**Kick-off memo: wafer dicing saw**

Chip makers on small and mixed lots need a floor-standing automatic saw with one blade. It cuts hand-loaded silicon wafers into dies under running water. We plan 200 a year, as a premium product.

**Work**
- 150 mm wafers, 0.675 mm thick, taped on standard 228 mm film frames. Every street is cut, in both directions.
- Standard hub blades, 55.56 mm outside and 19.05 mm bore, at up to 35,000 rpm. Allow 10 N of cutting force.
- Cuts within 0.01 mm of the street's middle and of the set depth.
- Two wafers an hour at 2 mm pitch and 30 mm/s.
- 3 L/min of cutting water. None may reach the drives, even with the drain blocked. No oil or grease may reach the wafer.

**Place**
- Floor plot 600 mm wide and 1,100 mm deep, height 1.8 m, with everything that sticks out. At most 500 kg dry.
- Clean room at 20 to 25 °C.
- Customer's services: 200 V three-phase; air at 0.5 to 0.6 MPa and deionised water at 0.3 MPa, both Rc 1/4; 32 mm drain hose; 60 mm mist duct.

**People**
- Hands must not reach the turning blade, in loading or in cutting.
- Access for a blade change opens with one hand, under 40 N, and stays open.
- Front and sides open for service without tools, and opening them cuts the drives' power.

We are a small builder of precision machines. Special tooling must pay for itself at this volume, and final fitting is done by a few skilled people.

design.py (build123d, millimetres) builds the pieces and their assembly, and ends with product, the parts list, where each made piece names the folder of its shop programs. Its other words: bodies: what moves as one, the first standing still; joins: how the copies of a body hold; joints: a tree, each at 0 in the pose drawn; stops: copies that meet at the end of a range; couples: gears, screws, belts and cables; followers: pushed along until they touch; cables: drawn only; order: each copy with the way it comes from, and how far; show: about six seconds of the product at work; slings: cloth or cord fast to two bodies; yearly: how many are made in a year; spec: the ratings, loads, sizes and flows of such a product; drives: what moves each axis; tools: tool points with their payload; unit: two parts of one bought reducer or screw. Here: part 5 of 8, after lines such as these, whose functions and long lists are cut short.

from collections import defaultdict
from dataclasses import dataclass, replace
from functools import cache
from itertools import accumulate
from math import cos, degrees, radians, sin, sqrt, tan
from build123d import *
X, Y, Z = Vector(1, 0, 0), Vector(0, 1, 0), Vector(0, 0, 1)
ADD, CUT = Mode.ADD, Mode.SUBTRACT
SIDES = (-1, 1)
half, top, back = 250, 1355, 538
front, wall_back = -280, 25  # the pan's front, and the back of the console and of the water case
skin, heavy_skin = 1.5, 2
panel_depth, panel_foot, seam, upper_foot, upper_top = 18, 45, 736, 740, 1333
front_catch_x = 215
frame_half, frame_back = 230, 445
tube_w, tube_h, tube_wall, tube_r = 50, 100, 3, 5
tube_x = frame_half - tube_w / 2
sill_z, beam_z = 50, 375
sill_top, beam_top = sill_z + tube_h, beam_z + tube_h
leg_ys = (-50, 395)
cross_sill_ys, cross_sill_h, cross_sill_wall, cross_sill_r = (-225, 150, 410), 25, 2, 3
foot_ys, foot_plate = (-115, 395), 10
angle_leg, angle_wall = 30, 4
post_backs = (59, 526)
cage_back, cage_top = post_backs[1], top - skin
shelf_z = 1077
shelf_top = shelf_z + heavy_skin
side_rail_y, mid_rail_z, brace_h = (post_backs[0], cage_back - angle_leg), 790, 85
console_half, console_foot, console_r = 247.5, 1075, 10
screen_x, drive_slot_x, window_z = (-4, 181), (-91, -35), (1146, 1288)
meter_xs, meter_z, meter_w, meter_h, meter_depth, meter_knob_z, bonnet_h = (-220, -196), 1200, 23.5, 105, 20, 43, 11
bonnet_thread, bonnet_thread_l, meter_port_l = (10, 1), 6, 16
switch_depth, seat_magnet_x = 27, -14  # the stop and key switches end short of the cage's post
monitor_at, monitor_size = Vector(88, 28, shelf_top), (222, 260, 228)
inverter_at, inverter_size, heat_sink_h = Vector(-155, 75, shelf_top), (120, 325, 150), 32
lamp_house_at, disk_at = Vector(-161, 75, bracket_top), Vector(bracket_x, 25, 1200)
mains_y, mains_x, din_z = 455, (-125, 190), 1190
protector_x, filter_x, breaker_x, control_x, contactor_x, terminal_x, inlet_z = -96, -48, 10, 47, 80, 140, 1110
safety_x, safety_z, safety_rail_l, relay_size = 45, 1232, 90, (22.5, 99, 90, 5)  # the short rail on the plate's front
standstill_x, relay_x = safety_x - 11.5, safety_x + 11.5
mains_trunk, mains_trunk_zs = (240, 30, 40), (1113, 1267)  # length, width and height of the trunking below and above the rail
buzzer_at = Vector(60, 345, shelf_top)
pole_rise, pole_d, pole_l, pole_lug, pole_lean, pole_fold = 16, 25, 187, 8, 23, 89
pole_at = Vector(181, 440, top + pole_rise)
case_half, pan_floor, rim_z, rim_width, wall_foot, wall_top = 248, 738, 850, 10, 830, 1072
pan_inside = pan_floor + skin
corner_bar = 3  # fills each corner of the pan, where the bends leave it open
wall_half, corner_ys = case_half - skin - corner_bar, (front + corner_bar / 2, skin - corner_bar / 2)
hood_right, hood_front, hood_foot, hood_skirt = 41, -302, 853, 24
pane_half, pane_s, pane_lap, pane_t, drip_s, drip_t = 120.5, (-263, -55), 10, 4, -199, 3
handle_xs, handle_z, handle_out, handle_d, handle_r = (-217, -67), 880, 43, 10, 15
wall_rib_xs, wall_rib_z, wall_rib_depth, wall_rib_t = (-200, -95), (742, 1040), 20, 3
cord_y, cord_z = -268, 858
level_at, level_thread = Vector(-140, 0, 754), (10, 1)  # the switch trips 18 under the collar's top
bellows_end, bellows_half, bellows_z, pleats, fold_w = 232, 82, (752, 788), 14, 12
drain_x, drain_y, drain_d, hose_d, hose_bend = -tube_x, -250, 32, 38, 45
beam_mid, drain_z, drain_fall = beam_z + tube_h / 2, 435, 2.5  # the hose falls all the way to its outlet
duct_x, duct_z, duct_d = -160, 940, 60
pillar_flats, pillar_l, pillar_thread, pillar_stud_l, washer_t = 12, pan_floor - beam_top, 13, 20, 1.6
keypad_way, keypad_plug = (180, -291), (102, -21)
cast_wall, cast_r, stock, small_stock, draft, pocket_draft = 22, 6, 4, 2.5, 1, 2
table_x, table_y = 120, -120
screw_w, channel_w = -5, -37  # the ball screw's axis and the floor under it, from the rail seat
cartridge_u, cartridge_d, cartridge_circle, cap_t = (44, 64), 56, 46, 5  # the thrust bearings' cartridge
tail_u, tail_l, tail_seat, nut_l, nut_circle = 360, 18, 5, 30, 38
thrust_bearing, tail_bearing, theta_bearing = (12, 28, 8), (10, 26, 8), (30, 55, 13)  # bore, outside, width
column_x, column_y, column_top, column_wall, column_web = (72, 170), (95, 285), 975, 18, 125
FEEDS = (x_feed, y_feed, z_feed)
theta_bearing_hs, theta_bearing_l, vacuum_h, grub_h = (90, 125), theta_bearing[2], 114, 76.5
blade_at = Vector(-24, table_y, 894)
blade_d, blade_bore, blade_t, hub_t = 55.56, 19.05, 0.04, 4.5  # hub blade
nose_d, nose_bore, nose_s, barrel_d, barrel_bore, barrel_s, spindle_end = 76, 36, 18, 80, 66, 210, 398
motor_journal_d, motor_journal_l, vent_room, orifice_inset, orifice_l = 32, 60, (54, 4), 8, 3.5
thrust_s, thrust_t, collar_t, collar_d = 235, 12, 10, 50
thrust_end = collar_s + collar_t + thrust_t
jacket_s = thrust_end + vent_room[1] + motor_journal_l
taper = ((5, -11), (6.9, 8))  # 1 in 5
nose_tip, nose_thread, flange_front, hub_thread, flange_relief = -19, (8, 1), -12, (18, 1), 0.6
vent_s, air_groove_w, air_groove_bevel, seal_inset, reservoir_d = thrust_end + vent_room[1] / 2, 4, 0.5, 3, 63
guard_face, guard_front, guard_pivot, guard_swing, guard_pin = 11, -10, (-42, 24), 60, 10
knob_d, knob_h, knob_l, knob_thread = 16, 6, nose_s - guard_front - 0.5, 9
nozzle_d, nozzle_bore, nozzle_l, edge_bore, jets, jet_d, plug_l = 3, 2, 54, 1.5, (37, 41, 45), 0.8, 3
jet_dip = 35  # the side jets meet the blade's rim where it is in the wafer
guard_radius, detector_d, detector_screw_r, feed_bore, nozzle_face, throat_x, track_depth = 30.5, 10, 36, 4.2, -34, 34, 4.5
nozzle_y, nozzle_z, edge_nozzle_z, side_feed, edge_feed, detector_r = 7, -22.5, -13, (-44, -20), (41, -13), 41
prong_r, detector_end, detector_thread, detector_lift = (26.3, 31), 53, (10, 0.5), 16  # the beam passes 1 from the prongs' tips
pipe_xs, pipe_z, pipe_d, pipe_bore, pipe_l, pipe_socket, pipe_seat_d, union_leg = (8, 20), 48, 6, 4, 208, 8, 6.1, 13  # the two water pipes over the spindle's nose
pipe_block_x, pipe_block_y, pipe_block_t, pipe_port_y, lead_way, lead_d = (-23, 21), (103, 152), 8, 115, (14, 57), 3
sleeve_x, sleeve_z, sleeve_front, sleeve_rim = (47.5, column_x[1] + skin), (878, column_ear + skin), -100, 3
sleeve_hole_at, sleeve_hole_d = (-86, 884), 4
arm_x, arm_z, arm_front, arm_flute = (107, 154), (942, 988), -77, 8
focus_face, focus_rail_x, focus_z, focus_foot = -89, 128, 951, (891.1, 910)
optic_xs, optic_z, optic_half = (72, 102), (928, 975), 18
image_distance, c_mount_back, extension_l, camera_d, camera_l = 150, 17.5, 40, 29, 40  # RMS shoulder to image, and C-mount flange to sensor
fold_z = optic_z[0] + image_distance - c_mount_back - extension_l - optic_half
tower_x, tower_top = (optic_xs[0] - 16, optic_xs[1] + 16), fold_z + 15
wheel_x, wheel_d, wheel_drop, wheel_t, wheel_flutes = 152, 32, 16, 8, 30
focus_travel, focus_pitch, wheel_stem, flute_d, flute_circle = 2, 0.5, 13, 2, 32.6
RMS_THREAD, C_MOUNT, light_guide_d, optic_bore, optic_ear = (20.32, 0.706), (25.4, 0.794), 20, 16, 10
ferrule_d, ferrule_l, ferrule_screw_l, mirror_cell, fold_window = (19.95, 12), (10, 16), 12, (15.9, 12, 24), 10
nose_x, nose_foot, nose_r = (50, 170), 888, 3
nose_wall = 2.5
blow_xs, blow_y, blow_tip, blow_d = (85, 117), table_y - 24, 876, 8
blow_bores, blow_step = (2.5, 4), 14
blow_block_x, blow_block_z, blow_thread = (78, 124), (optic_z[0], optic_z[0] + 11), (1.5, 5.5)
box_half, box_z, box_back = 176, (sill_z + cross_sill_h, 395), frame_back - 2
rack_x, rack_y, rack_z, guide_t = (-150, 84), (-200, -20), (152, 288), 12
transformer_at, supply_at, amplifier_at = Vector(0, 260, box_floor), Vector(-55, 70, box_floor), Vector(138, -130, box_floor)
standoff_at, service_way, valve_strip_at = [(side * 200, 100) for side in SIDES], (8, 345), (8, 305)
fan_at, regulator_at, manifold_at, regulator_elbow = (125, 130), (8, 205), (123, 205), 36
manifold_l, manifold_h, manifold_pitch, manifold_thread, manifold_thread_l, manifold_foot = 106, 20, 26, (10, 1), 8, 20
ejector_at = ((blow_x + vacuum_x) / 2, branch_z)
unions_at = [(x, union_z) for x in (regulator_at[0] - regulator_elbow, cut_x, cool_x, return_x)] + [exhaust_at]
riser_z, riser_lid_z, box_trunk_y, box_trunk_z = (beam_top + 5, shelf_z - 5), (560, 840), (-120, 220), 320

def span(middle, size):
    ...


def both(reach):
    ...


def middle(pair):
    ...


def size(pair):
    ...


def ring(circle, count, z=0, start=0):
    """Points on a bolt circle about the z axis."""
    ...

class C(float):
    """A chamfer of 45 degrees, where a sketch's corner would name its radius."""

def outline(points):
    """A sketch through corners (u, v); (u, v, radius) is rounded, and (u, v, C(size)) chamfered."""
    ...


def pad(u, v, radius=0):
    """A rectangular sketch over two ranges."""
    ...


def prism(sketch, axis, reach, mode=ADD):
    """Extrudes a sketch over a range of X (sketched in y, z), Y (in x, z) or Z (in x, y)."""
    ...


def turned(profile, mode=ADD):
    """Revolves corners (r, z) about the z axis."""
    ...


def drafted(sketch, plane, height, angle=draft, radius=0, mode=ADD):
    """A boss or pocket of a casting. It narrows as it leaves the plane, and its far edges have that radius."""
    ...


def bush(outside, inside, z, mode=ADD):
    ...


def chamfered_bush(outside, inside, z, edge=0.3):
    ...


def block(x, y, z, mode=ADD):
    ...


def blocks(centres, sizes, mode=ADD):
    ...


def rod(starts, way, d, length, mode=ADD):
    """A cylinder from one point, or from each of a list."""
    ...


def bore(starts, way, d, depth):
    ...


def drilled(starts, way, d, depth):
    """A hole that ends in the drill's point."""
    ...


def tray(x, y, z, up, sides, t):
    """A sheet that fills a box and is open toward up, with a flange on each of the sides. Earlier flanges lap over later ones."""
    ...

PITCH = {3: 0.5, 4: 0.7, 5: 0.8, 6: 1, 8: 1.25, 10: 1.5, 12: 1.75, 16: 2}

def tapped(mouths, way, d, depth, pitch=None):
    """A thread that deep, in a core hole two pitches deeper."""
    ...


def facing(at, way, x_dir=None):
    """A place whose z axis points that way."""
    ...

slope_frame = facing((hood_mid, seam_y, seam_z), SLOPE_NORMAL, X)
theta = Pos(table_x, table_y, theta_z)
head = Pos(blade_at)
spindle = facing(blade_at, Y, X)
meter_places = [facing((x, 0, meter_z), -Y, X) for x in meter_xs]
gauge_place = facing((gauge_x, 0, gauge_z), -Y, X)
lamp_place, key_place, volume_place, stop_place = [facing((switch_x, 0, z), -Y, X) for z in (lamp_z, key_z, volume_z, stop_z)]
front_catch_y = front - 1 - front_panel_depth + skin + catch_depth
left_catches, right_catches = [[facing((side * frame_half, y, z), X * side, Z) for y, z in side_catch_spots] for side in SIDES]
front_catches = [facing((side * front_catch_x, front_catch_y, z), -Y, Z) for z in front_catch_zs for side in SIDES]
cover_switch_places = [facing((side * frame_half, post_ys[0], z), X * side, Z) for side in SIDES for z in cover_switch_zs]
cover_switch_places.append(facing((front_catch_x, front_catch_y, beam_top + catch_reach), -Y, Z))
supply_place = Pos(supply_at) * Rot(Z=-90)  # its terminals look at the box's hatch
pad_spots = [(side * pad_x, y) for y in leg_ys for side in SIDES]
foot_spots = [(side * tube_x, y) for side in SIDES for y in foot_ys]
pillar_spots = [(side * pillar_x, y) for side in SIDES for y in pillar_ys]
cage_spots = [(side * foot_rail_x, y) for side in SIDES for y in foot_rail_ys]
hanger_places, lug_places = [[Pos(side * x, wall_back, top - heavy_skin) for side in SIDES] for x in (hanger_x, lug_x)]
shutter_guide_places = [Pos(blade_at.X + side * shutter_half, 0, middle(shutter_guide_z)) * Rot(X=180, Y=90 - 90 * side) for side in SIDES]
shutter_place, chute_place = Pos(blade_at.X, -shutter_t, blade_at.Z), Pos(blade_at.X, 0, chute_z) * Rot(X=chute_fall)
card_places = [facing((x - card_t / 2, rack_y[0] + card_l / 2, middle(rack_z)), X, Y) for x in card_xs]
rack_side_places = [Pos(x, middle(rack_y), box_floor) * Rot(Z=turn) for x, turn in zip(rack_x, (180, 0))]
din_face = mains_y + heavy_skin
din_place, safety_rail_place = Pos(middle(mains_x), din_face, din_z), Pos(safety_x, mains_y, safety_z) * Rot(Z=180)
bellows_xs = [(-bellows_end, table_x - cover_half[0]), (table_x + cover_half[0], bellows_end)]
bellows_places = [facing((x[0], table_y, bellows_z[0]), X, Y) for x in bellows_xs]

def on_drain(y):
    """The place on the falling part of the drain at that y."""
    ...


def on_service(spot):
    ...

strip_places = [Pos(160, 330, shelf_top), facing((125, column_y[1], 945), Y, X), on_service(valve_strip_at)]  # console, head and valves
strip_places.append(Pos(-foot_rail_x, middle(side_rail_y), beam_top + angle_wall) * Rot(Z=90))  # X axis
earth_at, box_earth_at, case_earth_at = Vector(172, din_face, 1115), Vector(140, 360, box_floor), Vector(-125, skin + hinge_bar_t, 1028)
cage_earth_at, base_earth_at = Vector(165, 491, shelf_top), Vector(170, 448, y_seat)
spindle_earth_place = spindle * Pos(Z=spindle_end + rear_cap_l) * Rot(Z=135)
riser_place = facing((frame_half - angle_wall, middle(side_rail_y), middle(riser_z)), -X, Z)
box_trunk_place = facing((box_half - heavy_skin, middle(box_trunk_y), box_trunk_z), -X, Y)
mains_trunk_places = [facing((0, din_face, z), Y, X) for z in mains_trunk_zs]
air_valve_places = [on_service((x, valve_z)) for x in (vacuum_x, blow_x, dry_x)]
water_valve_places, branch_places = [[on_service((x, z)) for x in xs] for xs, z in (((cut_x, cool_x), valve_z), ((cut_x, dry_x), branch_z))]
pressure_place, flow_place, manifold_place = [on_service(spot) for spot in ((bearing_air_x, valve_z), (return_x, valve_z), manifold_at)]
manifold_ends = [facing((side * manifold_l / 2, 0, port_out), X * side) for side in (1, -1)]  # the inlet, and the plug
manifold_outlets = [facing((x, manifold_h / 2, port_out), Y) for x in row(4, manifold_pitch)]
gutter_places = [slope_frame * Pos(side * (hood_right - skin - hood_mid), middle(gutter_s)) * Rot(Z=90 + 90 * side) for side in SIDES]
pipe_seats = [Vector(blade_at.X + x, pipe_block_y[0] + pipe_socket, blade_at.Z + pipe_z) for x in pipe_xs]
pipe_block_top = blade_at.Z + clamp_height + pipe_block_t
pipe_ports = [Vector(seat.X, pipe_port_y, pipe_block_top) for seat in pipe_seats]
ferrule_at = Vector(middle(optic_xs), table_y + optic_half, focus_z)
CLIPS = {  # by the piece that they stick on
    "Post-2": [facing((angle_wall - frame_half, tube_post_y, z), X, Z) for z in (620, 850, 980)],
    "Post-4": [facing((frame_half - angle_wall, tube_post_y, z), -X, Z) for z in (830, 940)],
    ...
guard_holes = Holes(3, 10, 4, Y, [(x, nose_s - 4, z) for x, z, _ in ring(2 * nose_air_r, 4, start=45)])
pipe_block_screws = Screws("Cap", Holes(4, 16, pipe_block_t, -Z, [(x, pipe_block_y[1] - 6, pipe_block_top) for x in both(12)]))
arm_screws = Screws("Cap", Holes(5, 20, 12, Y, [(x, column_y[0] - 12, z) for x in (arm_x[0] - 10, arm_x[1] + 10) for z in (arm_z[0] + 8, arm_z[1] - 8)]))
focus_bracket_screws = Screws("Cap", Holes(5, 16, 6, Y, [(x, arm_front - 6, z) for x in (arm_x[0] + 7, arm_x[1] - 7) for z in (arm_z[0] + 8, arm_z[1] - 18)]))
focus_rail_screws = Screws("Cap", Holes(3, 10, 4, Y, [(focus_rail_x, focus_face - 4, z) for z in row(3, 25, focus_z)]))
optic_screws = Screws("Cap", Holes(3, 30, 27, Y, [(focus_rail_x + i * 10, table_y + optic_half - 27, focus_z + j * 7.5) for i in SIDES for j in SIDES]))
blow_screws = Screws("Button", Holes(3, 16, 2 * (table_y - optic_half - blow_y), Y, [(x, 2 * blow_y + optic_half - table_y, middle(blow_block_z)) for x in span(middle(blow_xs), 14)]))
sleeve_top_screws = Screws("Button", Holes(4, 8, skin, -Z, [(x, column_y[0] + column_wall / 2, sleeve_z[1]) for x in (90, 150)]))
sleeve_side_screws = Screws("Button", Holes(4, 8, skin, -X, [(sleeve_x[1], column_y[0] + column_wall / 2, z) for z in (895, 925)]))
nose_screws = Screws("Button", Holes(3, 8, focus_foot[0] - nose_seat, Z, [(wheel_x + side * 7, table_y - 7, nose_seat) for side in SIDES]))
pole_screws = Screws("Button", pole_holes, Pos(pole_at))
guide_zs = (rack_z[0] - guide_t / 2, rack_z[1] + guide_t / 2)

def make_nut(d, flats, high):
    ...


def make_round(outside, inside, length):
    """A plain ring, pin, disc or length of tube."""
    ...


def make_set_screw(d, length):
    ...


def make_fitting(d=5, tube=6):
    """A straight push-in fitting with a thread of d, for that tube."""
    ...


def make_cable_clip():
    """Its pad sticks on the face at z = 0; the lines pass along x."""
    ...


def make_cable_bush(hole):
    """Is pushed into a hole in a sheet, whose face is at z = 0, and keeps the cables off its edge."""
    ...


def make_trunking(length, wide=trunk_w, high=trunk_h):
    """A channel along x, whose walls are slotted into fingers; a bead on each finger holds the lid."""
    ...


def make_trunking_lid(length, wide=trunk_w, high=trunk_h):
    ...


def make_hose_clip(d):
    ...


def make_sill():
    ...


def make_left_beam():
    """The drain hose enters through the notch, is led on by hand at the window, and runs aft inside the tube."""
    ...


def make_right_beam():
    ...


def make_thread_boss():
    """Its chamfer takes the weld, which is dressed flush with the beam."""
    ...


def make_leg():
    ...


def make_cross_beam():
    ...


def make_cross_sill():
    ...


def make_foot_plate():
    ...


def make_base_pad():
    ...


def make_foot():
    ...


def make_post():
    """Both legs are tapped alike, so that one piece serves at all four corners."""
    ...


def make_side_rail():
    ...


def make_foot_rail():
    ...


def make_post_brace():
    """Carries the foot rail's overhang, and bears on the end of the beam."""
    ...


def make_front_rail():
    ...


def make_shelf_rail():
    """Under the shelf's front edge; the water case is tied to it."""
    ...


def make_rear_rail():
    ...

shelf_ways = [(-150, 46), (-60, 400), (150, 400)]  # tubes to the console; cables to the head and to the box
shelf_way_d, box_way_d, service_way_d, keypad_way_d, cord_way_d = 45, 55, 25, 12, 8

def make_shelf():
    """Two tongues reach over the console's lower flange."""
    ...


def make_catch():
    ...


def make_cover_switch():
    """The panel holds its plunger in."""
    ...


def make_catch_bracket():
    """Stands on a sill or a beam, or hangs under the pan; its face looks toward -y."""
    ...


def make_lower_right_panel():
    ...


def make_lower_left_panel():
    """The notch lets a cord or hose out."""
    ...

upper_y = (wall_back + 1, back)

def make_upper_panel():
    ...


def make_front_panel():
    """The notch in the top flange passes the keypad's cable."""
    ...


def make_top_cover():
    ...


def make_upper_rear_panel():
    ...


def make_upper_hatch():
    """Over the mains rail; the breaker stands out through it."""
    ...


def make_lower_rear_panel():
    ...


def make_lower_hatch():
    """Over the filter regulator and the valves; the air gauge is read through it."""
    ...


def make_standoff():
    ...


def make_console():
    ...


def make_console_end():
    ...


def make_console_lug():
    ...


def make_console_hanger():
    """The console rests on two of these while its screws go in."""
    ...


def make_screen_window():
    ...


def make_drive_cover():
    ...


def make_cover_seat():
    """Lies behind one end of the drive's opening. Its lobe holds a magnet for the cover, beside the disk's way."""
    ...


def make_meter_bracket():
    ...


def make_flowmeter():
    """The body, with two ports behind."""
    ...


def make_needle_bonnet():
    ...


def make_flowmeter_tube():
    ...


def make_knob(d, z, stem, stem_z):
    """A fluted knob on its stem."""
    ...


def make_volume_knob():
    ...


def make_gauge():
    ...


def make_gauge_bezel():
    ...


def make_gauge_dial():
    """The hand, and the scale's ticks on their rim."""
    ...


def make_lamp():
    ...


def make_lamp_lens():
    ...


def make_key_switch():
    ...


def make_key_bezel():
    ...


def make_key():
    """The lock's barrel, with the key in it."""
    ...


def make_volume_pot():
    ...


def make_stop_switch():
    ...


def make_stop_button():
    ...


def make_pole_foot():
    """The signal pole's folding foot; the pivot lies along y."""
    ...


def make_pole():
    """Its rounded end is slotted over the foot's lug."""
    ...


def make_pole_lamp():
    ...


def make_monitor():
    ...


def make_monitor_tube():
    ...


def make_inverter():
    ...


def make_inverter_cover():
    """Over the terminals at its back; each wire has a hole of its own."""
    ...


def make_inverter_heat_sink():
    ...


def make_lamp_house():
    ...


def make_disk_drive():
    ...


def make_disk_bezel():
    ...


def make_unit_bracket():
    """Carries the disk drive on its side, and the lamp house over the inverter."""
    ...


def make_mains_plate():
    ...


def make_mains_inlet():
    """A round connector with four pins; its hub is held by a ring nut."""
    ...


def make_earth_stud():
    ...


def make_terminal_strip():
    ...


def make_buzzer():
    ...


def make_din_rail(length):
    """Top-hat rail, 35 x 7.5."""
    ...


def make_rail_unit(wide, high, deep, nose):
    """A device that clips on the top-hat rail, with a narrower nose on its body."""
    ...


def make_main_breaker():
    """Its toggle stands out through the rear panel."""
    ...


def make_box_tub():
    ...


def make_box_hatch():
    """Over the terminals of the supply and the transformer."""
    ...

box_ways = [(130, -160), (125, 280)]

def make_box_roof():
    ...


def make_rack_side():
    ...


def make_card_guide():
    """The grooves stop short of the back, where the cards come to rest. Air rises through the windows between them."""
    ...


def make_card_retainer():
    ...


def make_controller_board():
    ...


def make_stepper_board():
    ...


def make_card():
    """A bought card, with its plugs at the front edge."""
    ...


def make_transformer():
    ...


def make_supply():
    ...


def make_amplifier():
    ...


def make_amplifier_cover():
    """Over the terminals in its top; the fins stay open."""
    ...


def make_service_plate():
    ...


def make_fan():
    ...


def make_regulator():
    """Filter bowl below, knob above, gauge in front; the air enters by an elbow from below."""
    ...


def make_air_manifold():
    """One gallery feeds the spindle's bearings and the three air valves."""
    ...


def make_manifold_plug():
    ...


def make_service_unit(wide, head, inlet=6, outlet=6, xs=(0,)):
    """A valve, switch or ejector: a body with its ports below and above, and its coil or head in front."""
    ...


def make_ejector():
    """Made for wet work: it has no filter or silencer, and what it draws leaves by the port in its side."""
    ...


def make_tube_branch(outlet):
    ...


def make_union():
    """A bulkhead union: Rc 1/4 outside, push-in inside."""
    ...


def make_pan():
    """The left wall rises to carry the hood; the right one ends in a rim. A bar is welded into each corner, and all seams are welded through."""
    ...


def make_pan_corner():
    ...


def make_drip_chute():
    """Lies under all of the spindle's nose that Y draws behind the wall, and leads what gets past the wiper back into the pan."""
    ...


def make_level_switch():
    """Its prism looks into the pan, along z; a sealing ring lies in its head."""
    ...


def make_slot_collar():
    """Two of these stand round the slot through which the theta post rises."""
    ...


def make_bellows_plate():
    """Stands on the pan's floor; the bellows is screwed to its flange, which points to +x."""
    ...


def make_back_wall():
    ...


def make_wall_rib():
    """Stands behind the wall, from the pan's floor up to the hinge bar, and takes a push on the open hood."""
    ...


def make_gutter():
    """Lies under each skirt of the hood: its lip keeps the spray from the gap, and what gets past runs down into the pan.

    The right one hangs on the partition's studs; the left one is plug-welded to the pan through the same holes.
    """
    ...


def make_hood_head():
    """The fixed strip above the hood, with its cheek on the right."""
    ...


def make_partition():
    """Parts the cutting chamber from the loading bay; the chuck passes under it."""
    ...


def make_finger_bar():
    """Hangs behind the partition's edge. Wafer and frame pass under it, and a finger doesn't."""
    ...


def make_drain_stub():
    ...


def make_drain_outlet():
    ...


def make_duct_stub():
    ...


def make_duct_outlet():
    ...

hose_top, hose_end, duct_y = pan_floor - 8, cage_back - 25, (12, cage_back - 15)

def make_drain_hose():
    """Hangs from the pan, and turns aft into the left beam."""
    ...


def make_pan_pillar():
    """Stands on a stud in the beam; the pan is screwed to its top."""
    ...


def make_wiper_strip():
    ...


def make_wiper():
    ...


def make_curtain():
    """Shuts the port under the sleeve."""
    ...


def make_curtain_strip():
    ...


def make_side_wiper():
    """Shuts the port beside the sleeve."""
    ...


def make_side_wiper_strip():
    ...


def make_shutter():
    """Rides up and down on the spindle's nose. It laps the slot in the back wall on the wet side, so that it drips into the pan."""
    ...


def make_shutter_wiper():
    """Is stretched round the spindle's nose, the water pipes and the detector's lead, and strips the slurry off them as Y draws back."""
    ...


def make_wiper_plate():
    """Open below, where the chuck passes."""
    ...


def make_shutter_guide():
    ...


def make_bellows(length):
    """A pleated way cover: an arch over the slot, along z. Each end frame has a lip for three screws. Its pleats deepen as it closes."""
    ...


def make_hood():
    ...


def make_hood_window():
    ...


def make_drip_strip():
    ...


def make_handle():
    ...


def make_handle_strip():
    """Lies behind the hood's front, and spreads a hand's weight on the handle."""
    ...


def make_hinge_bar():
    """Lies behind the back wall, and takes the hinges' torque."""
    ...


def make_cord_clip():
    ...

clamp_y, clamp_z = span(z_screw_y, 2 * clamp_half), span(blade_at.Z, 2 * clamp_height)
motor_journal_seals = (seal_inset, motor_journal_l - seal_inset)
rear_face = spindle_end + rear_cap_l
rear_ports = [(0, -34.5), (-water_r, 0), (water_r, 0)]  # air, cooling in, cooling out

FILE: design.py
def make_brush():
    """A carbon brush in its sprung, insulating holder, M8 x 0.75; z runs from the shaft's axis."""
    with BuildPart() as part:
        turned([(0, 5), (2, 5), (2, 9), (3.5, 9), (3.5, 29), (4, 29), (4, 40), (5, 40), (5, 45), (0, 45)])
    return part.part


blade_seat, flange_face, relief_r = blade_bore / 2 - 0.005, (22, 25), 0.5
flange_taper = [(r - 0.1, s - 1) for r, s in taper]


def make_blade_flange():
    """Blade spindle: a seat of 19.05 for the hub blade, and a narrow face for it to bear on."""
    with BuildPart() as part:
        crest, (inner, rim), rear = hub_thread[0] / 2, flange_face, flange_taper[1][1]
        nose = [(crest, flange_front, C(0.7)), (crest, -1 - hub_t), (crest - 0.7, -1 - hub_t), (crest - 0.7, 0.5 - hub_t), (blade_seat, 0.5 - hub_t, C(0.4))]
        turned([flange_taper[0], *nose, (blade_seat, flange_relief, relief_r), (inner, flange_relief, relief_r), (inner, 0), (rim, 0), (rim, 1.5), (15, 4), (11, 4, 1), (11, rear, C(0.5)), flange_taper[1]])
    return part.part


def make_hub_blade():
    with BuildPart() as part:
        turned([(blade_bore / 2, 0), (blade_d / 2, 0), (blade_d / 2, -blade_t), (26.9, -blade_t), (26.9, -0.4), (18, -hub_t), (blade_bore / 2, -hub_t)])
    return part.part


def make_hub_nut():
    with BuildPart() as part:
        r = hub_thread[0] / 2
        turned([(r, -6), (13.5, -6), (15, -3.5), (15, 0, C(0.4)), (r, 0)])
        bore(ring(22.5, 4, -6), Z, 2, 3)  # for the pin spanner
    return part.part


def make_flange_nut():
    with BuildPart() as part:
        turned([(nose_thread[0] / 2, -6), (8, -6, C(0.6)), (8, 0, C(0.4)), (nose_thread[0] / 2, 0)])
        blocks([(x, 0, -6) for x in both(8)], (3, 16, 8), CUT)  # 13 across the flats
    return part.part


# ================================================================ blade guard: x and z from the blade's middle
DETECTOR_WAY = Vector(1, 0, 1).normalized()
guard_pin_at = (guard_pivot[0], guard_face + 4, guard_pivot[1] - guard_pin)


def water_feed(at, past):
    """The drilling from a tube fitting to that far past the blade's plane."""
    bore((at[0], nose_s, at[1]), -Y, feed_bore, nose_s + past)
    bore((at[0], nose_s, at[1]), -Y, 5, 6)


def make_fixed_guard():
    """Its back plate shuts the spindle's nose, and is the labyrinth through which the bearing air blows out."""
    with BuildPart() as part:
        corner = detector_r * sqrt(2)
        right = [(46, -20, 3), (46, corner - 46), (corner - 38, 38)]
        prism(outline([(-28, -20, 3), *right, (-56, 38, 5), (-56, 8, 5), (-28, 8, 5.5)]), Y, (guard_face, nose_s))
        prism(outline([(throat_x, -20), *right, (-22, 38), (-22, 20), (0, 0), (guard_radius - 1, 0), (throat_x, -8, 8)]), Y, (guard_front, guard_face))
        bore((0, guard_front, 0), Y, 2 * guard_radius, guard_face - guard_front)
        bore((0, guard_face, 0), Y, 16.6, nose_s)
        bore((0, 0, 0), DETECTOR_WAY, detector_d + 0.05, detector_r)
        bore(DETECTOR_WAY * detector_screw_r, -Y, 3, -guard_front)
        bore((throat_x, 0, edge_nozzle_z), X, nozzle_d + 0.1, edge_feed[0] - throat_x)
        water_feed(edge_feed, 2)
        bore((guard_pivot[0], guard_face, guard_pivot[1]), Y, 5, nose_s)
        bore((guard_pin_at[0], guard_face, guard_pin_at[2]), Y, 2.98, nose_s)
        guard_holes.clear(3)
    return part.part


def make_swing_guard():
    """Carries the two side nozzles, and swings them clear for a blade change."""
    with BuildPart() as part:
        foot = [(-55, -25, 3), (nozzle_face, -25)]
        prism(outline([*foot, (nozzle_face, 8, 6), (-28, 14), (-28, 35, 5), (-55, 35, 8)]), Y, (guard_front, guard_face))
        prism(outline([*foot, (nozzle_face, -10), (-55, -10)]), Y, (guard_face, nose_s))
        bore((guard_pivot[0], guard_front, guard_pivot[1]), Y, 5.1, guard_face - guard_front)
        play = degrees(0.1 / guard_pin)
        with BuildSketch(Plane.XZ.offset(-guard_face)):
            with BuildLine(mode=Mode.PRIVATE) as track:
                CenterArc(guard_pivot, guard_pin, play - 90, guard_swing - 2 * play)
            SlotArc(track.edges()[0], 3.2)
        extrude(amount=track_depth, mode=CUT)
        water_feed(side_feed, nozzle_y)
        bore([(nozzle_face, y, nozzle_z) for y in both(nozzle_y)], -X, nozzle_d + 0.1, nozzle_face - side_feed[0])
    return part.part


def make_guard_knob():
    """Pivot and clamp of the swinging guard; its head is knurled."""
    with BuildPart() as part:
        turned([(0, knob_h), (knob_d / 2, knob_h, C(1)), (knob_d / 2, 0), (2.5, 0), (2.5, -knob_l, C(0.6)), (0, -knob_l)])
    return part.part


def make_side_nozzle():
    """A tube with three jets toward the blade's rim; a plug shuts its tip."""
    with BuildPart() as part:
        bush(nozzle_d, nozzle_bore, (0, nozzle_l))
        bore([(0, 0, z) for z in jets], X, jet_d, nozzle_d)
    return part.part


def make_nozzle_plug():
    return make_round(nozzle_bore - 0.1, 0, plug_l)


def make_edge_nozzle():
    return make_round(nozzle_d, edge_bore, 11)


def make_detector():
    """A fibre fork astride the blade's edge; z runs from the blade's middle. Its nut feeds it after the wearing blade."""
    with BuildPart() as part:
        turned([(0, prong_r[1]), (detector_d / 2, prong_r[1]), (detector_d / 2, detector_end, C(0.5)), (0, detector_end)])
        blocks([(x, 0, middle(prong_r)) for x in both(2.5)], (2, 3, size(prong_r)))
    return part.part


def make_detector_nut():
    with BuildPart() as part:
        chamfered_bush(14, detector_d, (0, 4))
        bore(ring(14.6, 18), Z, 1.4, 4)
    return part.part


def make_thumb_screw():
    """Its tip is at z = 0."""
    with BuildPart() as part:
        turned([(0, 0), (1.5, 0), (1.5, 8), (6, 8, C(0.4)), (6, 10.5, C(0.4)), (0, 10.5)])
    return part.part


def make_pipe_block():
    """Hangs over the saddle's front edge. Water comes in at the top, and leaves by the two pipes."""
    with BuildPart() as part:
        (face, rear), heel, foot = pipe_block_y, clamp_y[0] - 1, blade_at.Z + pipe_z - pipe_d
        prism(outline([(face, foot), (heel, foot), (heel, clamp_z[1]), (rear, clamp_z[1]), (rear, pipe_block_top), (face, pipe_block_top)]), X, pipe_block_x)
        tapped(pipe_ports, -Z, 5, 6)
        drilled(pipe_ports, -Z, 5 - PITCH[5], pipe_block_top - pipe_seats[0].Z + 2.5)
        bore(pipe_seats, -Y, pipe_seat_d, pipe_socket)
        bore(pipe_seats, Y, pipe_bore, pipe_port_y - pipe_seats[0].Y)
        pipe_block_screws.clear()
    return part.part


def make_water_pipe():
    return make_round(pipe_d, pipe_bore, pipe_l)


# ================================================================ microscope
def make_microscope_arm():
    """Two ribs run along its top, with a way for the cables between them."""
    with BuildPart() as part:
        root, ear = column_y[0] - arm_screws.grip, 15.5
        sides = [[(x, arm_front), (x, root, 5.5), (x + side * ear, root), (x + side * ear, column_y[0])] for x, side in zip(arm_x, SIDES)]
        prism(outline(sides[0][::-1] + sides[1]), Z, arm_z)
        for x in ((arm_x[0] - 12, arm_x[0] + 6), span(middle(arm_x), 19), (arm_x[1] - 6, arm_x[1] + 12)):
            prism(pad(x, (arm_front - 10, root - 8), 5.5), Z, (arm_z[1] - arm_flute, arm_z[1]), CUT)
        arm_screws.clear()
        focus_bracket_screws.tap()
    return part.part


def make_focus_bracket():
    """Carries the microscope's rail; the thumbwheel screws into its foot, and comes to a stop on it."""
    with BuildPart() as part:
        block((arm_x[0], wheel_x + 12), (focus_face, arm_front), (focus_foot[0], arm_z[1] - 4))
        block(span(wheel_x, 24), (table_y - 12, focus_face), focus_foot)
        bore((wheel_x, table_y, focus_foot[0]), Z, 6, size(focus_foot))
        focus_bracket_screws.clear(6)
        focus_rail_screws.tap()
        nose_screws.tap()
    return part.part


def make_focus_rail():
    with BuildPart() as part:
        block(span(focus_rail_x, 12), (focus_face - 8, focus_face), span(focus_z, 70))
        blocks([(x, focus_face - 5, focus_z) for x in span(focus_rail_x, 12)], (2, 2, 70), CUT)
        focus_rail_screws.clear(4)
    return part.part


def make_focus_block():
    with BuildPart() as part:
        block(span(focus_rail_x, 27), (table_y + optic_half, focus_face - 3), span(focus_z, 35))
        block(span(focus_rail_x, 12.1), (focus_face - 8.05, focus_face), span(focus_z, 35), CUT)
        blocks([(x, focus_face - 5, focus_z) for x in span(focus_rail_x, 12)], (1.9, 1.9, 35))
        optic_screws.tap()
    return part.part


def make_microscope_body():
    """Two optical paths rise side by side, and are folded back into the sleeve; the light guide feeds both from behind. The ear rests on the thumbwheel."""
    with BuildPart() as part:
        deep, ports = span(table_y, 2 * optic_half), [(x, table_y + optic_half, fold_z) for x in optic_xs]
        prism(pad((tower_x[0], wheel_x + 8), deep, 3), Z, (optic_z[0], tower_top))
        block((tower_x[1], wheel_x + 8), deep, (optic_z[1], tower_top), CUT)
        block((wheel_x - 6, wheel_x + 8), deep, (optic_z[0] + optic_ear, optic_z[1]), CUT)
        bore([(x, table_y, optic_z[0]) for x in optic_xs], Z, optic_bore, tower_top - optic_z[0])
        tapped([(x, table_y, optic_z[0]) for x in optic_xs], Z, RMS_THREAD[0], 6.5, RMS_THREAD[1])
        tapped(ports, -Y, C_MOUNT[0], 6.5, C_MOUNT[1])
        bore(ports, -Y, fold_window, optic_half)
        bore(ferrule_at, -Y, light_guide_d, optic_half + 5)
        bore(ferrule_at - Y * (ferrule_l[0] / 2), -Z, 3, focus_z - optic_z[0])
        optic_screws.clear(9)
        blow_screws.tap()
    return part.part


def make_ferrule():
    """The light guide's end. The prism at its tip sends half of the light to each side."""
    with BuildPart() as part:
        (collar, tip), (seat, tail), end = ferrule_d, ferrule_l, optic_half + 5
        turned([(0, -tail), (tip / 2, -tail, C(1)), (tip / 2, 0), (collar / 2, 0), (collar / 2, seat, C(0.5)), (tip / 2, seat), (tip / 2, end), (0, end)])
        prism(outline([(-5, end), (0, optic_half - 2), (5, end)]), Y, both(tip), CUT)
    return part.part


def make_half_mirror():
    """The light comes in by the window at +x, and is thrown down the objective; the image rises through the glass."""
    with BuildPart() as part:
        outside, inside, length = mirror_cell
        bush(outside, inside, span(0, length))
        bore((0, 0, 0), X, 8, outside)
        with BuildPart(mode=Mode.PRIVATE) as glass:
            rod((0, 0, -length / 2), Z, inside + 1, length)
            with Locations(Rot(Y=-45)):
                Box(2 * length, 2 * length, 1, mode=Mode.INTERSECT)
        add(glass.part)
    return part.part


def make_fold_mirror():
    """Turns the rising image toward +y; its cell shuts the bore."""
    with BuildPart() as part:
        outside, inside, length = mirror_cell
        rod((0, 0, -length / 2), Z, outside, length / 2 + tower_top - fold_z)
        with BuildPart(mode=Mode.PRIVATE) as room:
            rod((0, 0, -length / 2), Z, inside, length)
            rod((0, -inside / 2, 0), Y, fold_window, outside)
            prism(outline([(-length, -length), (length, length), (length, -length)]), X, both(outside), Mode.INTERSECT)
        add(room.part, mode=CUT)
    return part.part


def make_extension_tube():
    with BuildPart() as part:
        mount = C_MOUNT[0] / 2
        turned([(10, -4.5), (mount, -4.5), (mount, 0), (camera_d / 2, 0), (camera_d / 2, extension_l), (mount, extension_l), (mount, extension_l - 6), (10, extension_l - 6)])
    return part.part


def make_objective():
    with BuildPart() as part:
        turned([(0, 4.5), (10.16, 4.5), (10.16, 0), (11.5, 0), (11.5, -14), (9, -14), (9, -50), (6, -57), (4, -57), (4, -56), (0, -56)])
    return part.part


def make_camera():
    with BuildPart() as part:
        rod((0, 0, 0), -Z, 25.4, 4.5)
        rod((0, 0, 0), Z, camera_d, camera_l)
    return part.part


def make_blow_block():
    """Air comes in at the top of each thread, and leaves by a nozzle below."""
    with BuildPart() as part:
        prism(pad(blow_block_x, span(blow_y, blow_screws.grip), 2), Z, blow_block_z)
        bore([(x, blow_y, blow_block_z[0]) for x in blow_xs], Z, 5, size(blow_block_z))
        blow_screws.clear()
    return part.part


def make_blow_nozzle():
    """Blows the water off the wafer in front of an objective."""
    with BuildPart() as part:
        r, tip, (start, end) = blow_d / 2, blow_tip - blow_block_z[0], blow_thread
        turned([(0, end), (0, tip), (r, tip, C(1.5)), (r, 0), (2, 0), (2, start), (2.5, start), (2.5, end, C(0.5))])
        bore((0, 0, end), -Z, blow_bores[0], end - tip)
        drilled((0, 0, tip), Z, blow_bores[1], -tip - blow_step)
    return part.part


def make_thumbwheel():
    """M6 x 0.5; the microscope rests on its tip, at z = 0."""
    with BuildPart() as part:
        r, face, foot = wheel_d / 2, wheel_t - wheel_drop, -wheel_drop - wheel_stem
        stem = [(2.6, -wheel_drop), (2.6, -wheel_drop - 1.5), (3, -wheel_drop - 1.5), (3, foot, C(0.5)), (0, foot)]
        turned([(0, 0), (2.5, 0, C(1)), (2.5, face), (r, face, C(0.5)), (r, -wheel_drop, C(0.5)), *stem])
        bore(ring(flute_circle, wheel_flutes, -wheel_drop), Z, flute_d, wheel_t)
    return part.part


def make_sleeve():
    """Slides through the back wall with the Y axis."""
    with BuildPart() as part:
        tray(sleeve_x, (sleeve_front + sleeve_rim, column_y[0] + column_wall), sleeve_z, -Z, [X], skin)
        block((sleeve_x[0], column_x[0]), (column_y[0] - 2, column_y[1]), sleeve_z, CUT)
        bore((sleeve_x[1], *sleeve_hole_at), -X, sleeve_hole_d, skin)
        sleeve_top_screws.clear()
        sleeve_side_screws.clear()
    return part.part


def make_sleeve_floor():
    """Floor and left wall; with the sleeve's top and right wall it closes the tube."""
    with BuildPart() as part:
        tray((sleeve_x[0], sleeve_x[1] - skin), (sleeve_front + sleeve_rim, column_y[0] - 2), (sleeve_z[0], sleeve_z[1] - skin), Z, [-X], skin)
    return part.part


def make_sleeve_rim():
    with BuildPart() as part:
        y = (sleeve_front, sleeve_front + sleeve_rim)
        prism(pad(sleeve_x, sleeve_z, 2), Y, y)
        prism(pad((sleeve_x[0] + 6, sleeve_x[1] - 6), (nose_foot + 2, sleeve_z[1] - 6), 1.5), Y, y, CUT)
    return part.part


nose_parting = Plane((0, sleeve_front, 0), X, -Y)  # sketched in x, z


def nose_block(wall):
    """The cover's solid, that far inside its face. It is drafted from its open back."""
    high, low = sleeve_z[1] - wall, nose_foot + wall
    with BuildSketch() as side:
        with BuildLine():
            brow, chin = (sleeve_front - 43 + wall, high), (sleeve_front - 56 + wall, low)
            Polyline(brow, (sleeve_front, high), (sleeve_front, low), chin)
            ThreePointArc(chin, (sleeve_front - 63 + wall, 945), brow)
        make_face()
    with BuildPart() as part:
        drafted(pad((nose_x[0] + wall, nose_x[1] - wall), (low, high)), nose_parting, 70)
        prism(side.sketch, X, nose_x, Mode.INTERSECT)
        fillet([edge for edge in part.edges() if edge.center().Y < sleeve_front - 1], max(nose_r - wall, 1.2))
    return part.part


def nose_moulding():
    """Two notches open to the back: one for the objectives and nozzles, and one for the thumbwheel."""
    with BuildPart() as part:
        add(nose_block(0))
        add(nose_block(nose_wall), mode=CUT)
        for across, axis, reach, deep, r in (((optic_xs[0] - 13, blow_xs[1] + 8), Z, span(nose_foot, 10), 29, 6), ((903, 935), X, span(nose_x[1], 10), 28, 2)):
            end = table_y - deep
            lean = (sleeve_front - end) * tan(radians(draft))
            notch = [(across[0], sleeve_front), (across[0] + lean, end, r), (across[1] - lean, end, r), (across[1], sleeve_front)]
            prism(outline(notch if axis == Z else [(y, z, *rest) for z, y, *rest in notch]), axis, reach, CUT)
    return part.part


def make_microscope_cover():
    with BuildPart() as part:
        add(nose_moulding())
        nose_screws.clear()
    return part.part


# ================================================================ assembly
def copies(piece, places):
    return [place * piece for place in places]


def on_screw(feed, u):
    """A place on the axis of a feed's ball screw."""
    return feed.frame * facing((u, 0, screw_w), X, Z)


def nuts_of(screws):
    return [facing(seat + screws.way * screws.grip, screws.way) for seat in screws.seats]


def blocks_of(feed):
    """Each grease nipple looks outward."""
    return [feed.frame * Pos(u, v) * Rot(Z=180 * (u > feed.carriage)) for u, v in feed.blocks]


TAILED = [feed for feed in FEEDS if feed.has_tail]
thrust_places = [on_screw(feed, cartridge_u[1] - k * thrust_bearing[2]) for feed in FEEDS for k in (2, 1)]
tail_places = [on_screw(feed, tail_u + tail_seat) for feed in TAILED]
theta_bearing_places = [theta * Pos(Z=h) for h in theta_bearing_hs]
leaning = Pos(pole_at) * Rot(Y=-pole_lean)
seat_places = [Pos(middle(drive_slot_x), heavy_skin, z) * Rot(Y=turn) for z, turn in ((window_z[0] + 5, 0), (window_z[1] - 5, 180))]
union_spots = [(x, cage_back + skin, z) for x, z in unions_at]
inlet_spot = (terminal_x, cage_back + skin, inlet_z)
jet_ways = [Vector(0, -side * cos(radians(jet_dip)), -sin(radians(jet_dip))) for side in SIDES]
nozzle_places = [head * facing((side_feed[0] + 3, y, nozzle_z), X, way) for y, way in zip(both(nozzle_y), jet_ways)]
switch_nut = Pos(Z=-heavy_skin - 4)
fitting_places = [spindle * Pos(x, y, rear_face) for x, y in rear_ports] + [Pos(spot) for spot in pipe_ports] + [manifold_place * outlet for outlet in manifold_outlets]
bearing_seal_ss = [thrust_s + seal_inset, thrust_end - seal_inset, *[jacket_s - motor_journal_l + z for z in motor_journal_seals]]
needle_places = [place * Pos(Y=meter_knob_z) for place in meter_places]

if __name__ == "__main__":
    assembly = Compound(children=[
        # lower frame
        *copies(make_sill(), [Pos(side * tube_x, 0, sill_z + tube_h / 2) for side in SIDES]),  # Sill
        Pos(-tube_x, 0, beam_mid) * make_left_beam(),  # Left beam-1
        Pos(tube_x, 0, beam_mid) * make_right_beam(),  # Right beam-1
        *copies(make_thread_boss(), [Pos(x, y, beam_top) for x, y in pillar_spots + cage_spots]),  # Thread boss
        *copies(make_leg(), [Pos(side * tube_x, y, sill_top) for side in SIDES for y in leg_ys]),  # Leg
        *copies(make_cross_beam(), [Pos(0, y, beam_top - tube_w / 2) for y in leg_ys]),  # Cross beam
        *copies(make_cross_sill(), [Pos(0, y, sill_z + cross_sill_h / 2) for y in cross_sill_ys]),  # Cross sill
        *copies(make_foot_plate(), [Pos(x, y, sill_z - foot_plate) for x, y in foot_spots]),  # Foot plate
        *copies(make_base_pad(), [Pos(x, y, beam_top) for x, y in pad_spots]),  # Base pad
        *copies(make_catch_bracket(), [Pos(side * front_catch_x, front_catch_y, z) for side, z in ((-1, sill_top), (1, sill_top), (1, beam_top))]),  # Sill bracket
        *copies(make_foot(), [Pos(x, y, 0) for x, y in foot_spots]),  # Levelling foot
        *copies(make_nut(16, 24, 14.8), [facing((x, y, sill_z - foot_plate), -Z) for x, y in foot_spots]),  # Foot nut
        # cage
        *copies(make_post(), [Pos(side * frame_half, y, beam_top) * Rot(Z=turn) for side, turn in zip(SIDES, (-90, 180)) for y in post_backs]),  # Post
        *copies(make_foot_rail(), [facing((side * frame_half, middle(side_rail_y), beam_top), Z, Y * side) for side in SIDES]),  # Foot rail
        *copies(make_post_brace(), [Pos(side * (frame_half - angle_wall / 2), frame_back, beam_top) for side in SIDES]),  # Post brace
        *copies(make_side_rail(), [facing((side * frame_half, middle(side_rail_y), z), -Z, Y * -side) for z in (shelf_z, cage_top) for side in SIDES]),  # Side rail
        facing((0, wall_back, shelf_z), -Z, -X) * make_shelf_rail(),  # Shelf rail-1
        facing((0, wall_back, cage_top), -Z, -X) * make_front_rail(),  # Front rail-1
        *copies(make_rear_rail(), [facing((0, cage_back, z), -Z, X) for z in (shelf_z, cage_top, mid_rail_z)]),  # Rear rail
        make_shelf(),  # Shelf-1
        # panels
        make_lower_left_panel(),  # Lower left panel-1
        make_lower_right_panel(),  # Lower right panel-1
        *copies(make_upper_panel(), [Pos(side * half, middle(upper_y), upper_foot) * Rot(Z=90 - 90 * side) for side in SIDES]),  # Upper panel
        make_front_panel(),  # Front panel-1
        make_top_cover(),  # Top cover-1
        make_upper_rear_panel(),  # Upper rear panel-1
        make_lower_rear_panel(),  # Lower rear panel-1
        make_upper_hatch(),  # Upper hatch-1
        make_lower_hatch(),  # Lower hatch-1
        *copies(make_catch(), left_catches + right_catches + front_catches),  # Magnetic catch
        *copies(make_cover_switch(), cover_switch_places),  # Cover switch
        *copies(make_standoff(), [on_service(spot) for spot in standoff_at]),  # Panel standoff
        # console
        make_console(),  # Console-1
        *copies(make_console_end(), [Pos(X=-console_half), Pos(X=console_half - heavy_skin)]),  # Console end
        *copies(make_console_lug(), lug_places),  # Console lug
        *copies(make_console_hanger(), hanger_places),  # Console hanger
        Pos(middle(screen_x), heavy_skin, middle(window_z)) * make_screen_window(),  # Screen window-1
        Pos(middle(drive_slot_x), 0, middle(window_z)) * make_drive_cover(),  # Drive cover-1
        *copies(make_cover_seat(), seat_places),  # Cover seat
        *copies(make_round(8, 0, 2), [place * Pos(X=seat_magnet_x) * Rot(X=-90) for place in seat_places]),  # Cover magnet
        make_meter_bracket(),  # Meter bracket-1
        *copies(make_flowmeter(), meter_places),  # Flowmeter
        *copies(make_flowmeter_tube(), meter_places),  # Flowmeter tube
        *copies(make_needle_bonnet(), needle_places),  # Needle valve bonnet
        *copies(make_knob(12, (bonnet_h + 1, 25), 5, -bonnet_thread_l - 1), needle_places),  # Needle valve knob
        gauge_place * make_gauge(),  # Vacuum gauge-1
        gauge_place * make_gauge_bezel(),  # Gauge bezel-1
        gauge_place * make_gauge_dial(),  # Gauge dial-1
        gauge_place * Pos(Z=10) * make_round(45, 0, 1.5),  # Gauge glass-1
        lamp_place * make_lamp(),  # Power lamp-1

        lamp_place * make_lamp_lens(),  # Power lamp lens-1
        key_place * make_key_switch(),  # Key switch-1
        key_place * make_key_bezel(),  # Key switch bezel-1
        key_place * make_key(),  # Key-1
        volume_place * make_volume_pot(),  # Volume control-1
        volume_place * make_volume_knob(),  # Volume knob-1
        stop_place * make_round(50, 22.3, 1),  # Stop legend ring-1
        stop_place * make_stop_switch(),  # Stop switch-1
        stop_place * make_stop_button(),  # Stop button-1
        *copies(make_round(27, 22, 4), [key_place * switch_nut, stop_place * switch_nut]),  # Switch nut
        *copies(make_round(20, 16, 4), [lamp_place * switch_nut, volume_place * switch_nut]),  # Lamp nut
        Pos(pole_at) * make_pole_foot(),  # Signal pole foot-1
        leaning * make_pole(),  # Signal pole-1
        leaning * make_pole_lamp(),  # Signal lamp-1
        *copies(make_nut(4, 7, 3.2), nuts_of(pole_screws)),  # Nut M4
        # units on the shelf
        Pos(monitor_at) * make_monitor(),  # Monitor-1
        Pos(monitor_at) * make_monitor_tube(),  # Monitor tube-1
        Pos(inverter_at) * make_inverter(),  # Spindle inverter-1
        Pos(inverter_at) * make_inverter_heat_sink(),  # Inverter heat sink-1
        Pos(inverter_at) * make_inverter_cover(),  # Inverter cover-1
        make_unit_bracket(),  # Unit bracket-1
        Pos(lamp_house_at) * make_lamp_house(),  # Lamp house-1
        Pos(disk_at) * make_disk_drive(),  # Disk drive-1
        Pos(disk_at) * make_disk_bezel(),  # Disk drive bezel-1
        make_mains_plate(),  # Mains plate-1
        din_place * make_din_rail(size(mains_x)),  # Top-hat rail-1
        safety_rail_place * make_din_rail(safety_rail_l),  # Safety rail-1
        safety_rail_place * Pos(X=safety_x - relay_x) * make_rail_unit(*relay_size),  # Safety relay-1
        safety_rail_place * Pos(X=safety_x - standstill_x) * make_rail_unit(*relay_size),  # Standstill monitor-1
        Pos(breaker_x, din_face, din_z) * make_main_breaker(),  # Main breaker-1
        Pos(contactor_x, din_face, din_z) * make_rail_unit(45, 78, 55, 10),  # Contactor-1
        Pos(control_x, din_face, din_z) * make_rail_unit(17.5, 90, 50, 5),  # Control supply-1
        Pos(filter_x, din_face, din_z) * make_rail_unit(54, 90, 56, 4),  # Line filter-1
        Pos(protector_x, din_face, din_z) * make_rail_unit(36, 74, 50, 12),  # Circuit protector-1
        Pos(terminal_x, din_face, din_z) * make_rail_unit(60, 64, 38, 5),  # Mains terminals-1
        facing(inlet_spot, Y) * make_mains_inlet(),  # Mains inlet-1
        *copies(make_earth_stud(), [facing(earth_at, Y, -X), Pos(box_earth_at), facing(case_earth_at, Y, X), facing(cage_earth_at, Z, Y), Pos(base_earth_at), spindle_earth_place]),  # Earth stud
        Pos(buzzer_at) * make_buzzer(),  # Buzzer-1
        *copies(make_terminal_strip(), strip_places),  # Terminal strip
        # cable ways
        riser_place * make_trunking(size(riser_z)),  # Riser trunking-1
        Pos(Z=middle(riser_lid_z) - middle(riser_z)) * riser_place * make_trunking_lid(size(riser_lid_z)),  # Trunking lid-1
        box_trunk_place * make_trunking(size(box_trunk_y)),  # Box trunking-1
        *copies(make_trunking(*mains_trunk), mains_trunk_places),  # Mains trunking
        *copies(make_trunking_lid(*mains_trunk), mains_trunk_places),  # Mains trunking lid
        *copies(make_cable_clip(), [place for places in CLIPS.values() for place in places]),  # Cable clip
        *copies(make_cable_bush(shelf_way_d), [Pos(x, y, shelf_top) for x, y in shelf_ways[1:]]),  # Shelf bush
        *copies(make_cable_bush(box_way_d), [Pos(x, y, box_z[1]) for x, y in box_ways]),  # Box bush
        on_service(service_way) * make_cable_bush(service_way_d),  # Service bush-1
        Pos(*keypad_way, pan_inside) * make_cable_bush(keypad_way_d),  # Apron bush-1
        facing((-case_half, cord_y, cord_z), -X) * make_cable_bush(cord_way_d),  # Cord bush-1
        # electronics box and services
        make_box_tub(),  # Box tub-1
        make_box_roof(),  # Box roof-1
        make_box_hatch(),  # Box hatch-1
        *copies(make_rack_side(), rack_side_places),  # Rack side
        *copies(make_card_guide(), [Pos(middle(rack_x), middle(rack_y), z) * Rot(Y=turn) for z, turn in zip(guide_zs, (0, 180))]),  # Card guide
        make_card_retainer(),  # Card retainer-1
        card_places[0] * make_controller_board(),  # Controller board-1
        card_places[2] * make_card(),  # Processor card-1
        card_places[3] * make_card(),  # Video card-1
        *copies(make_stepper_board(), card_places[4:7]),  # Stepper board
        Pos(transformer_at) * make_transformer(),  # Transformer-1
        supply_place * make_supply(),  # Power supply-1
        Pos(amplifier_at) * make_amplifier(),  # Servo amplifier-1
        Pos(amplifier_at) * make_amplifier_cover(),  # Amplifier cover-1
        make_service_plate(),  # Service plate-1
        on_service(fan_at) * make_fan(),  # Fan-1
        on_service(regulator_at) * make_regulator(),  # Filter regulator-1
        manifold_place * make_air_manifold(),  # Air manifold-1
        manifold_place * manifold_ends[0] * make_fitting(manifold_thread[0], 8),  # Manifold inlet-1
        manifold_place * manifold_ends[1] * make_manifold_plug(),  # Manifold plug-1
        pressure_place * make_service_unit(24, 20),  # Pressure switch-1
        on_service(ejector_at) * make_ejector(),  # Vacuum ejector-1
        flow_place * make_service_unit(34, 20, 8),  # Flow switch-1
        *copies(make_service_unit(22, 28), air_valve_places),  # Air valve
        *copies(make_service_unit(36, 34, 8), water_valve_places),  # Water valve
        branch_places[0] * make_tube_branch(6),  # Water branch-1
        branch_places[1] * make_tube_branch(4),  # Air branch-1
        *copies(make_union(), [facing(spot, Y) for spot in union_spots]),  # Bulkhead union
        *copies(make_round(26, 20, 5), [facing(spot, Y) * Pos(Z=-skin - 5) for spot in (*union_spots, inlet_spot)]),  # Bulkhead nut
        # water case
        make_pan(),  # Pan-1
        *copies(make_pan_corner(), [Pos(side * (wall_half + corner_bar / 2), y, pan_floor) for y in corner_ys for side in SIDES]),  # Pan corner
        chute_place * make_drip_chute(),  # Drip chute-1
        facing(level_at, -Y) * make_level_switch(),  # Level switch-1
        facing(level_at + Y * skin, Y) * make_nut(level_thread[0], 14, 4),  # Level switch nut-1
        *copies(make_slot_collar(), [Pos(0, table_y, pan_inside) * Rot(Z=turn) for turn in (0, 180)]),  # Slot collar
        *copies(make_bellows_plate(), [Pos(side * bellows_end, table_y, pan_inside) * Rot(Z=90 - 90 * side) for side in SIDES]),  # Bellows plate
        make_back_wall(),  # Back wall-1
        *copies(make_wall_rib(), [Pos(x, skin) for x in wall_rib_xs]),  # Wall rib
        *copies(make_gutter(), gutter_places),  # Gutter
        make_hood_head(),  # Hood head-1
        make_partition(),  # Partition-1
        make_finger_bar(),  # Finger bar-1
        *copies(make_catch_bracket(), [Pos(side * front_catch_x, front_catch_y, pan_floor) * Rot(Y=180) for side in SIDES]),  # Pan bracket
        facing((drain_x, drain_y, pan_floor), -Z) * make_drain_stub(),  # Drain stub-1
        on_drain(hose_end - 30) * make_drain_outlet(),  # Drain outlet-1
        Pos(drain_x, drain_y, hose_top) * make_drain_hose(),  # Drain hose-1
        *copies(make_hose_clip(hose_d), [Pos(drain_x, drain_y, hose_top - 18), on_drain(hose_end - 18)]),  # Drain clip
        facing((duct_x, skin, duct_z), Y) * make_duct_stub(),  # Duct stub-1
        facing((duct_x, duct_y[1] - 30, duct_z), Y) * make_duct_outlet(),  # Duct outlet-1
        facing((duct_x, duct_y[0], duct_z), Y) * make_round(duct_d + 5, duct_d, size(duct_y)),  # Mist hose-1
        *copies(make_hose_clip(duct_d + 5), [facing((duct_x, y, duct_z), Y, X) for y in (duct_y[0] + 9, duct_y[1] - 18)]),  # Duct clip
        *copies(make_pan_pillar(), [Pos(x, y, beam_top) for x, y in pillar_spots]),  # Pan pillar
        *copies(make_set_screw(6, pillar_stud_l), [facing((x, y, beam_top - pillar_stud_l / 2), -Z) for x, y in pillar_spots]),  # Pillar stud
        *copies(make_round(12, 6.4, washer_t), [Pos(x, y, pan_inside) for x, y in pillar_spots]),  # Sealing washer
        make_wiper_strip(),  # Wiper strip-1
        make_wiper(),  # Wiper-1
        make_curtain(),  # Curtain-1
        make_curtain_strip(),  # Curtain strip-1
        make_side_wiper(),  # Side wiper-1
        make_side_wiper_strip(),  # Side wiper strip-1
        shutter_place * make_shutter(),  # Shutter-1
        shutter_place * make_shutter_wiper(),  # Shutter wiper-1
        shutter_place * make_wiper_plate(),  # Wiper plate-1
        *copies(make_shutter_guide(), shutter_guide_places),  # Shutter guide
        bellows_places[0] * make_bellows(size(bellows_xs[0])),  # Left bellows-1
        bellows_places[1] * make_bellows(size(bellows_xs[1])),  # Right bellows-1
        Pos(-case_half, 0, 1033) * make_cord_clip(),  # Cord clip-1
        # hood, apron and keypad
        make_hood(),  # Hood-1
        slope_frame * make_hood_window(),  # Hood window-1
        slope_frame * Pos(0, drip_s, -skin - pane_t) * make_drip_strip(),  # Drip strip-1
        Pos(middle(handle_xs), hood_front, handle_z) * make_handle(),  # Hood handle-1
        make_handle_strip(),  # Handle strip-1
        make_hinge_bar(),  # Hinge bar-1
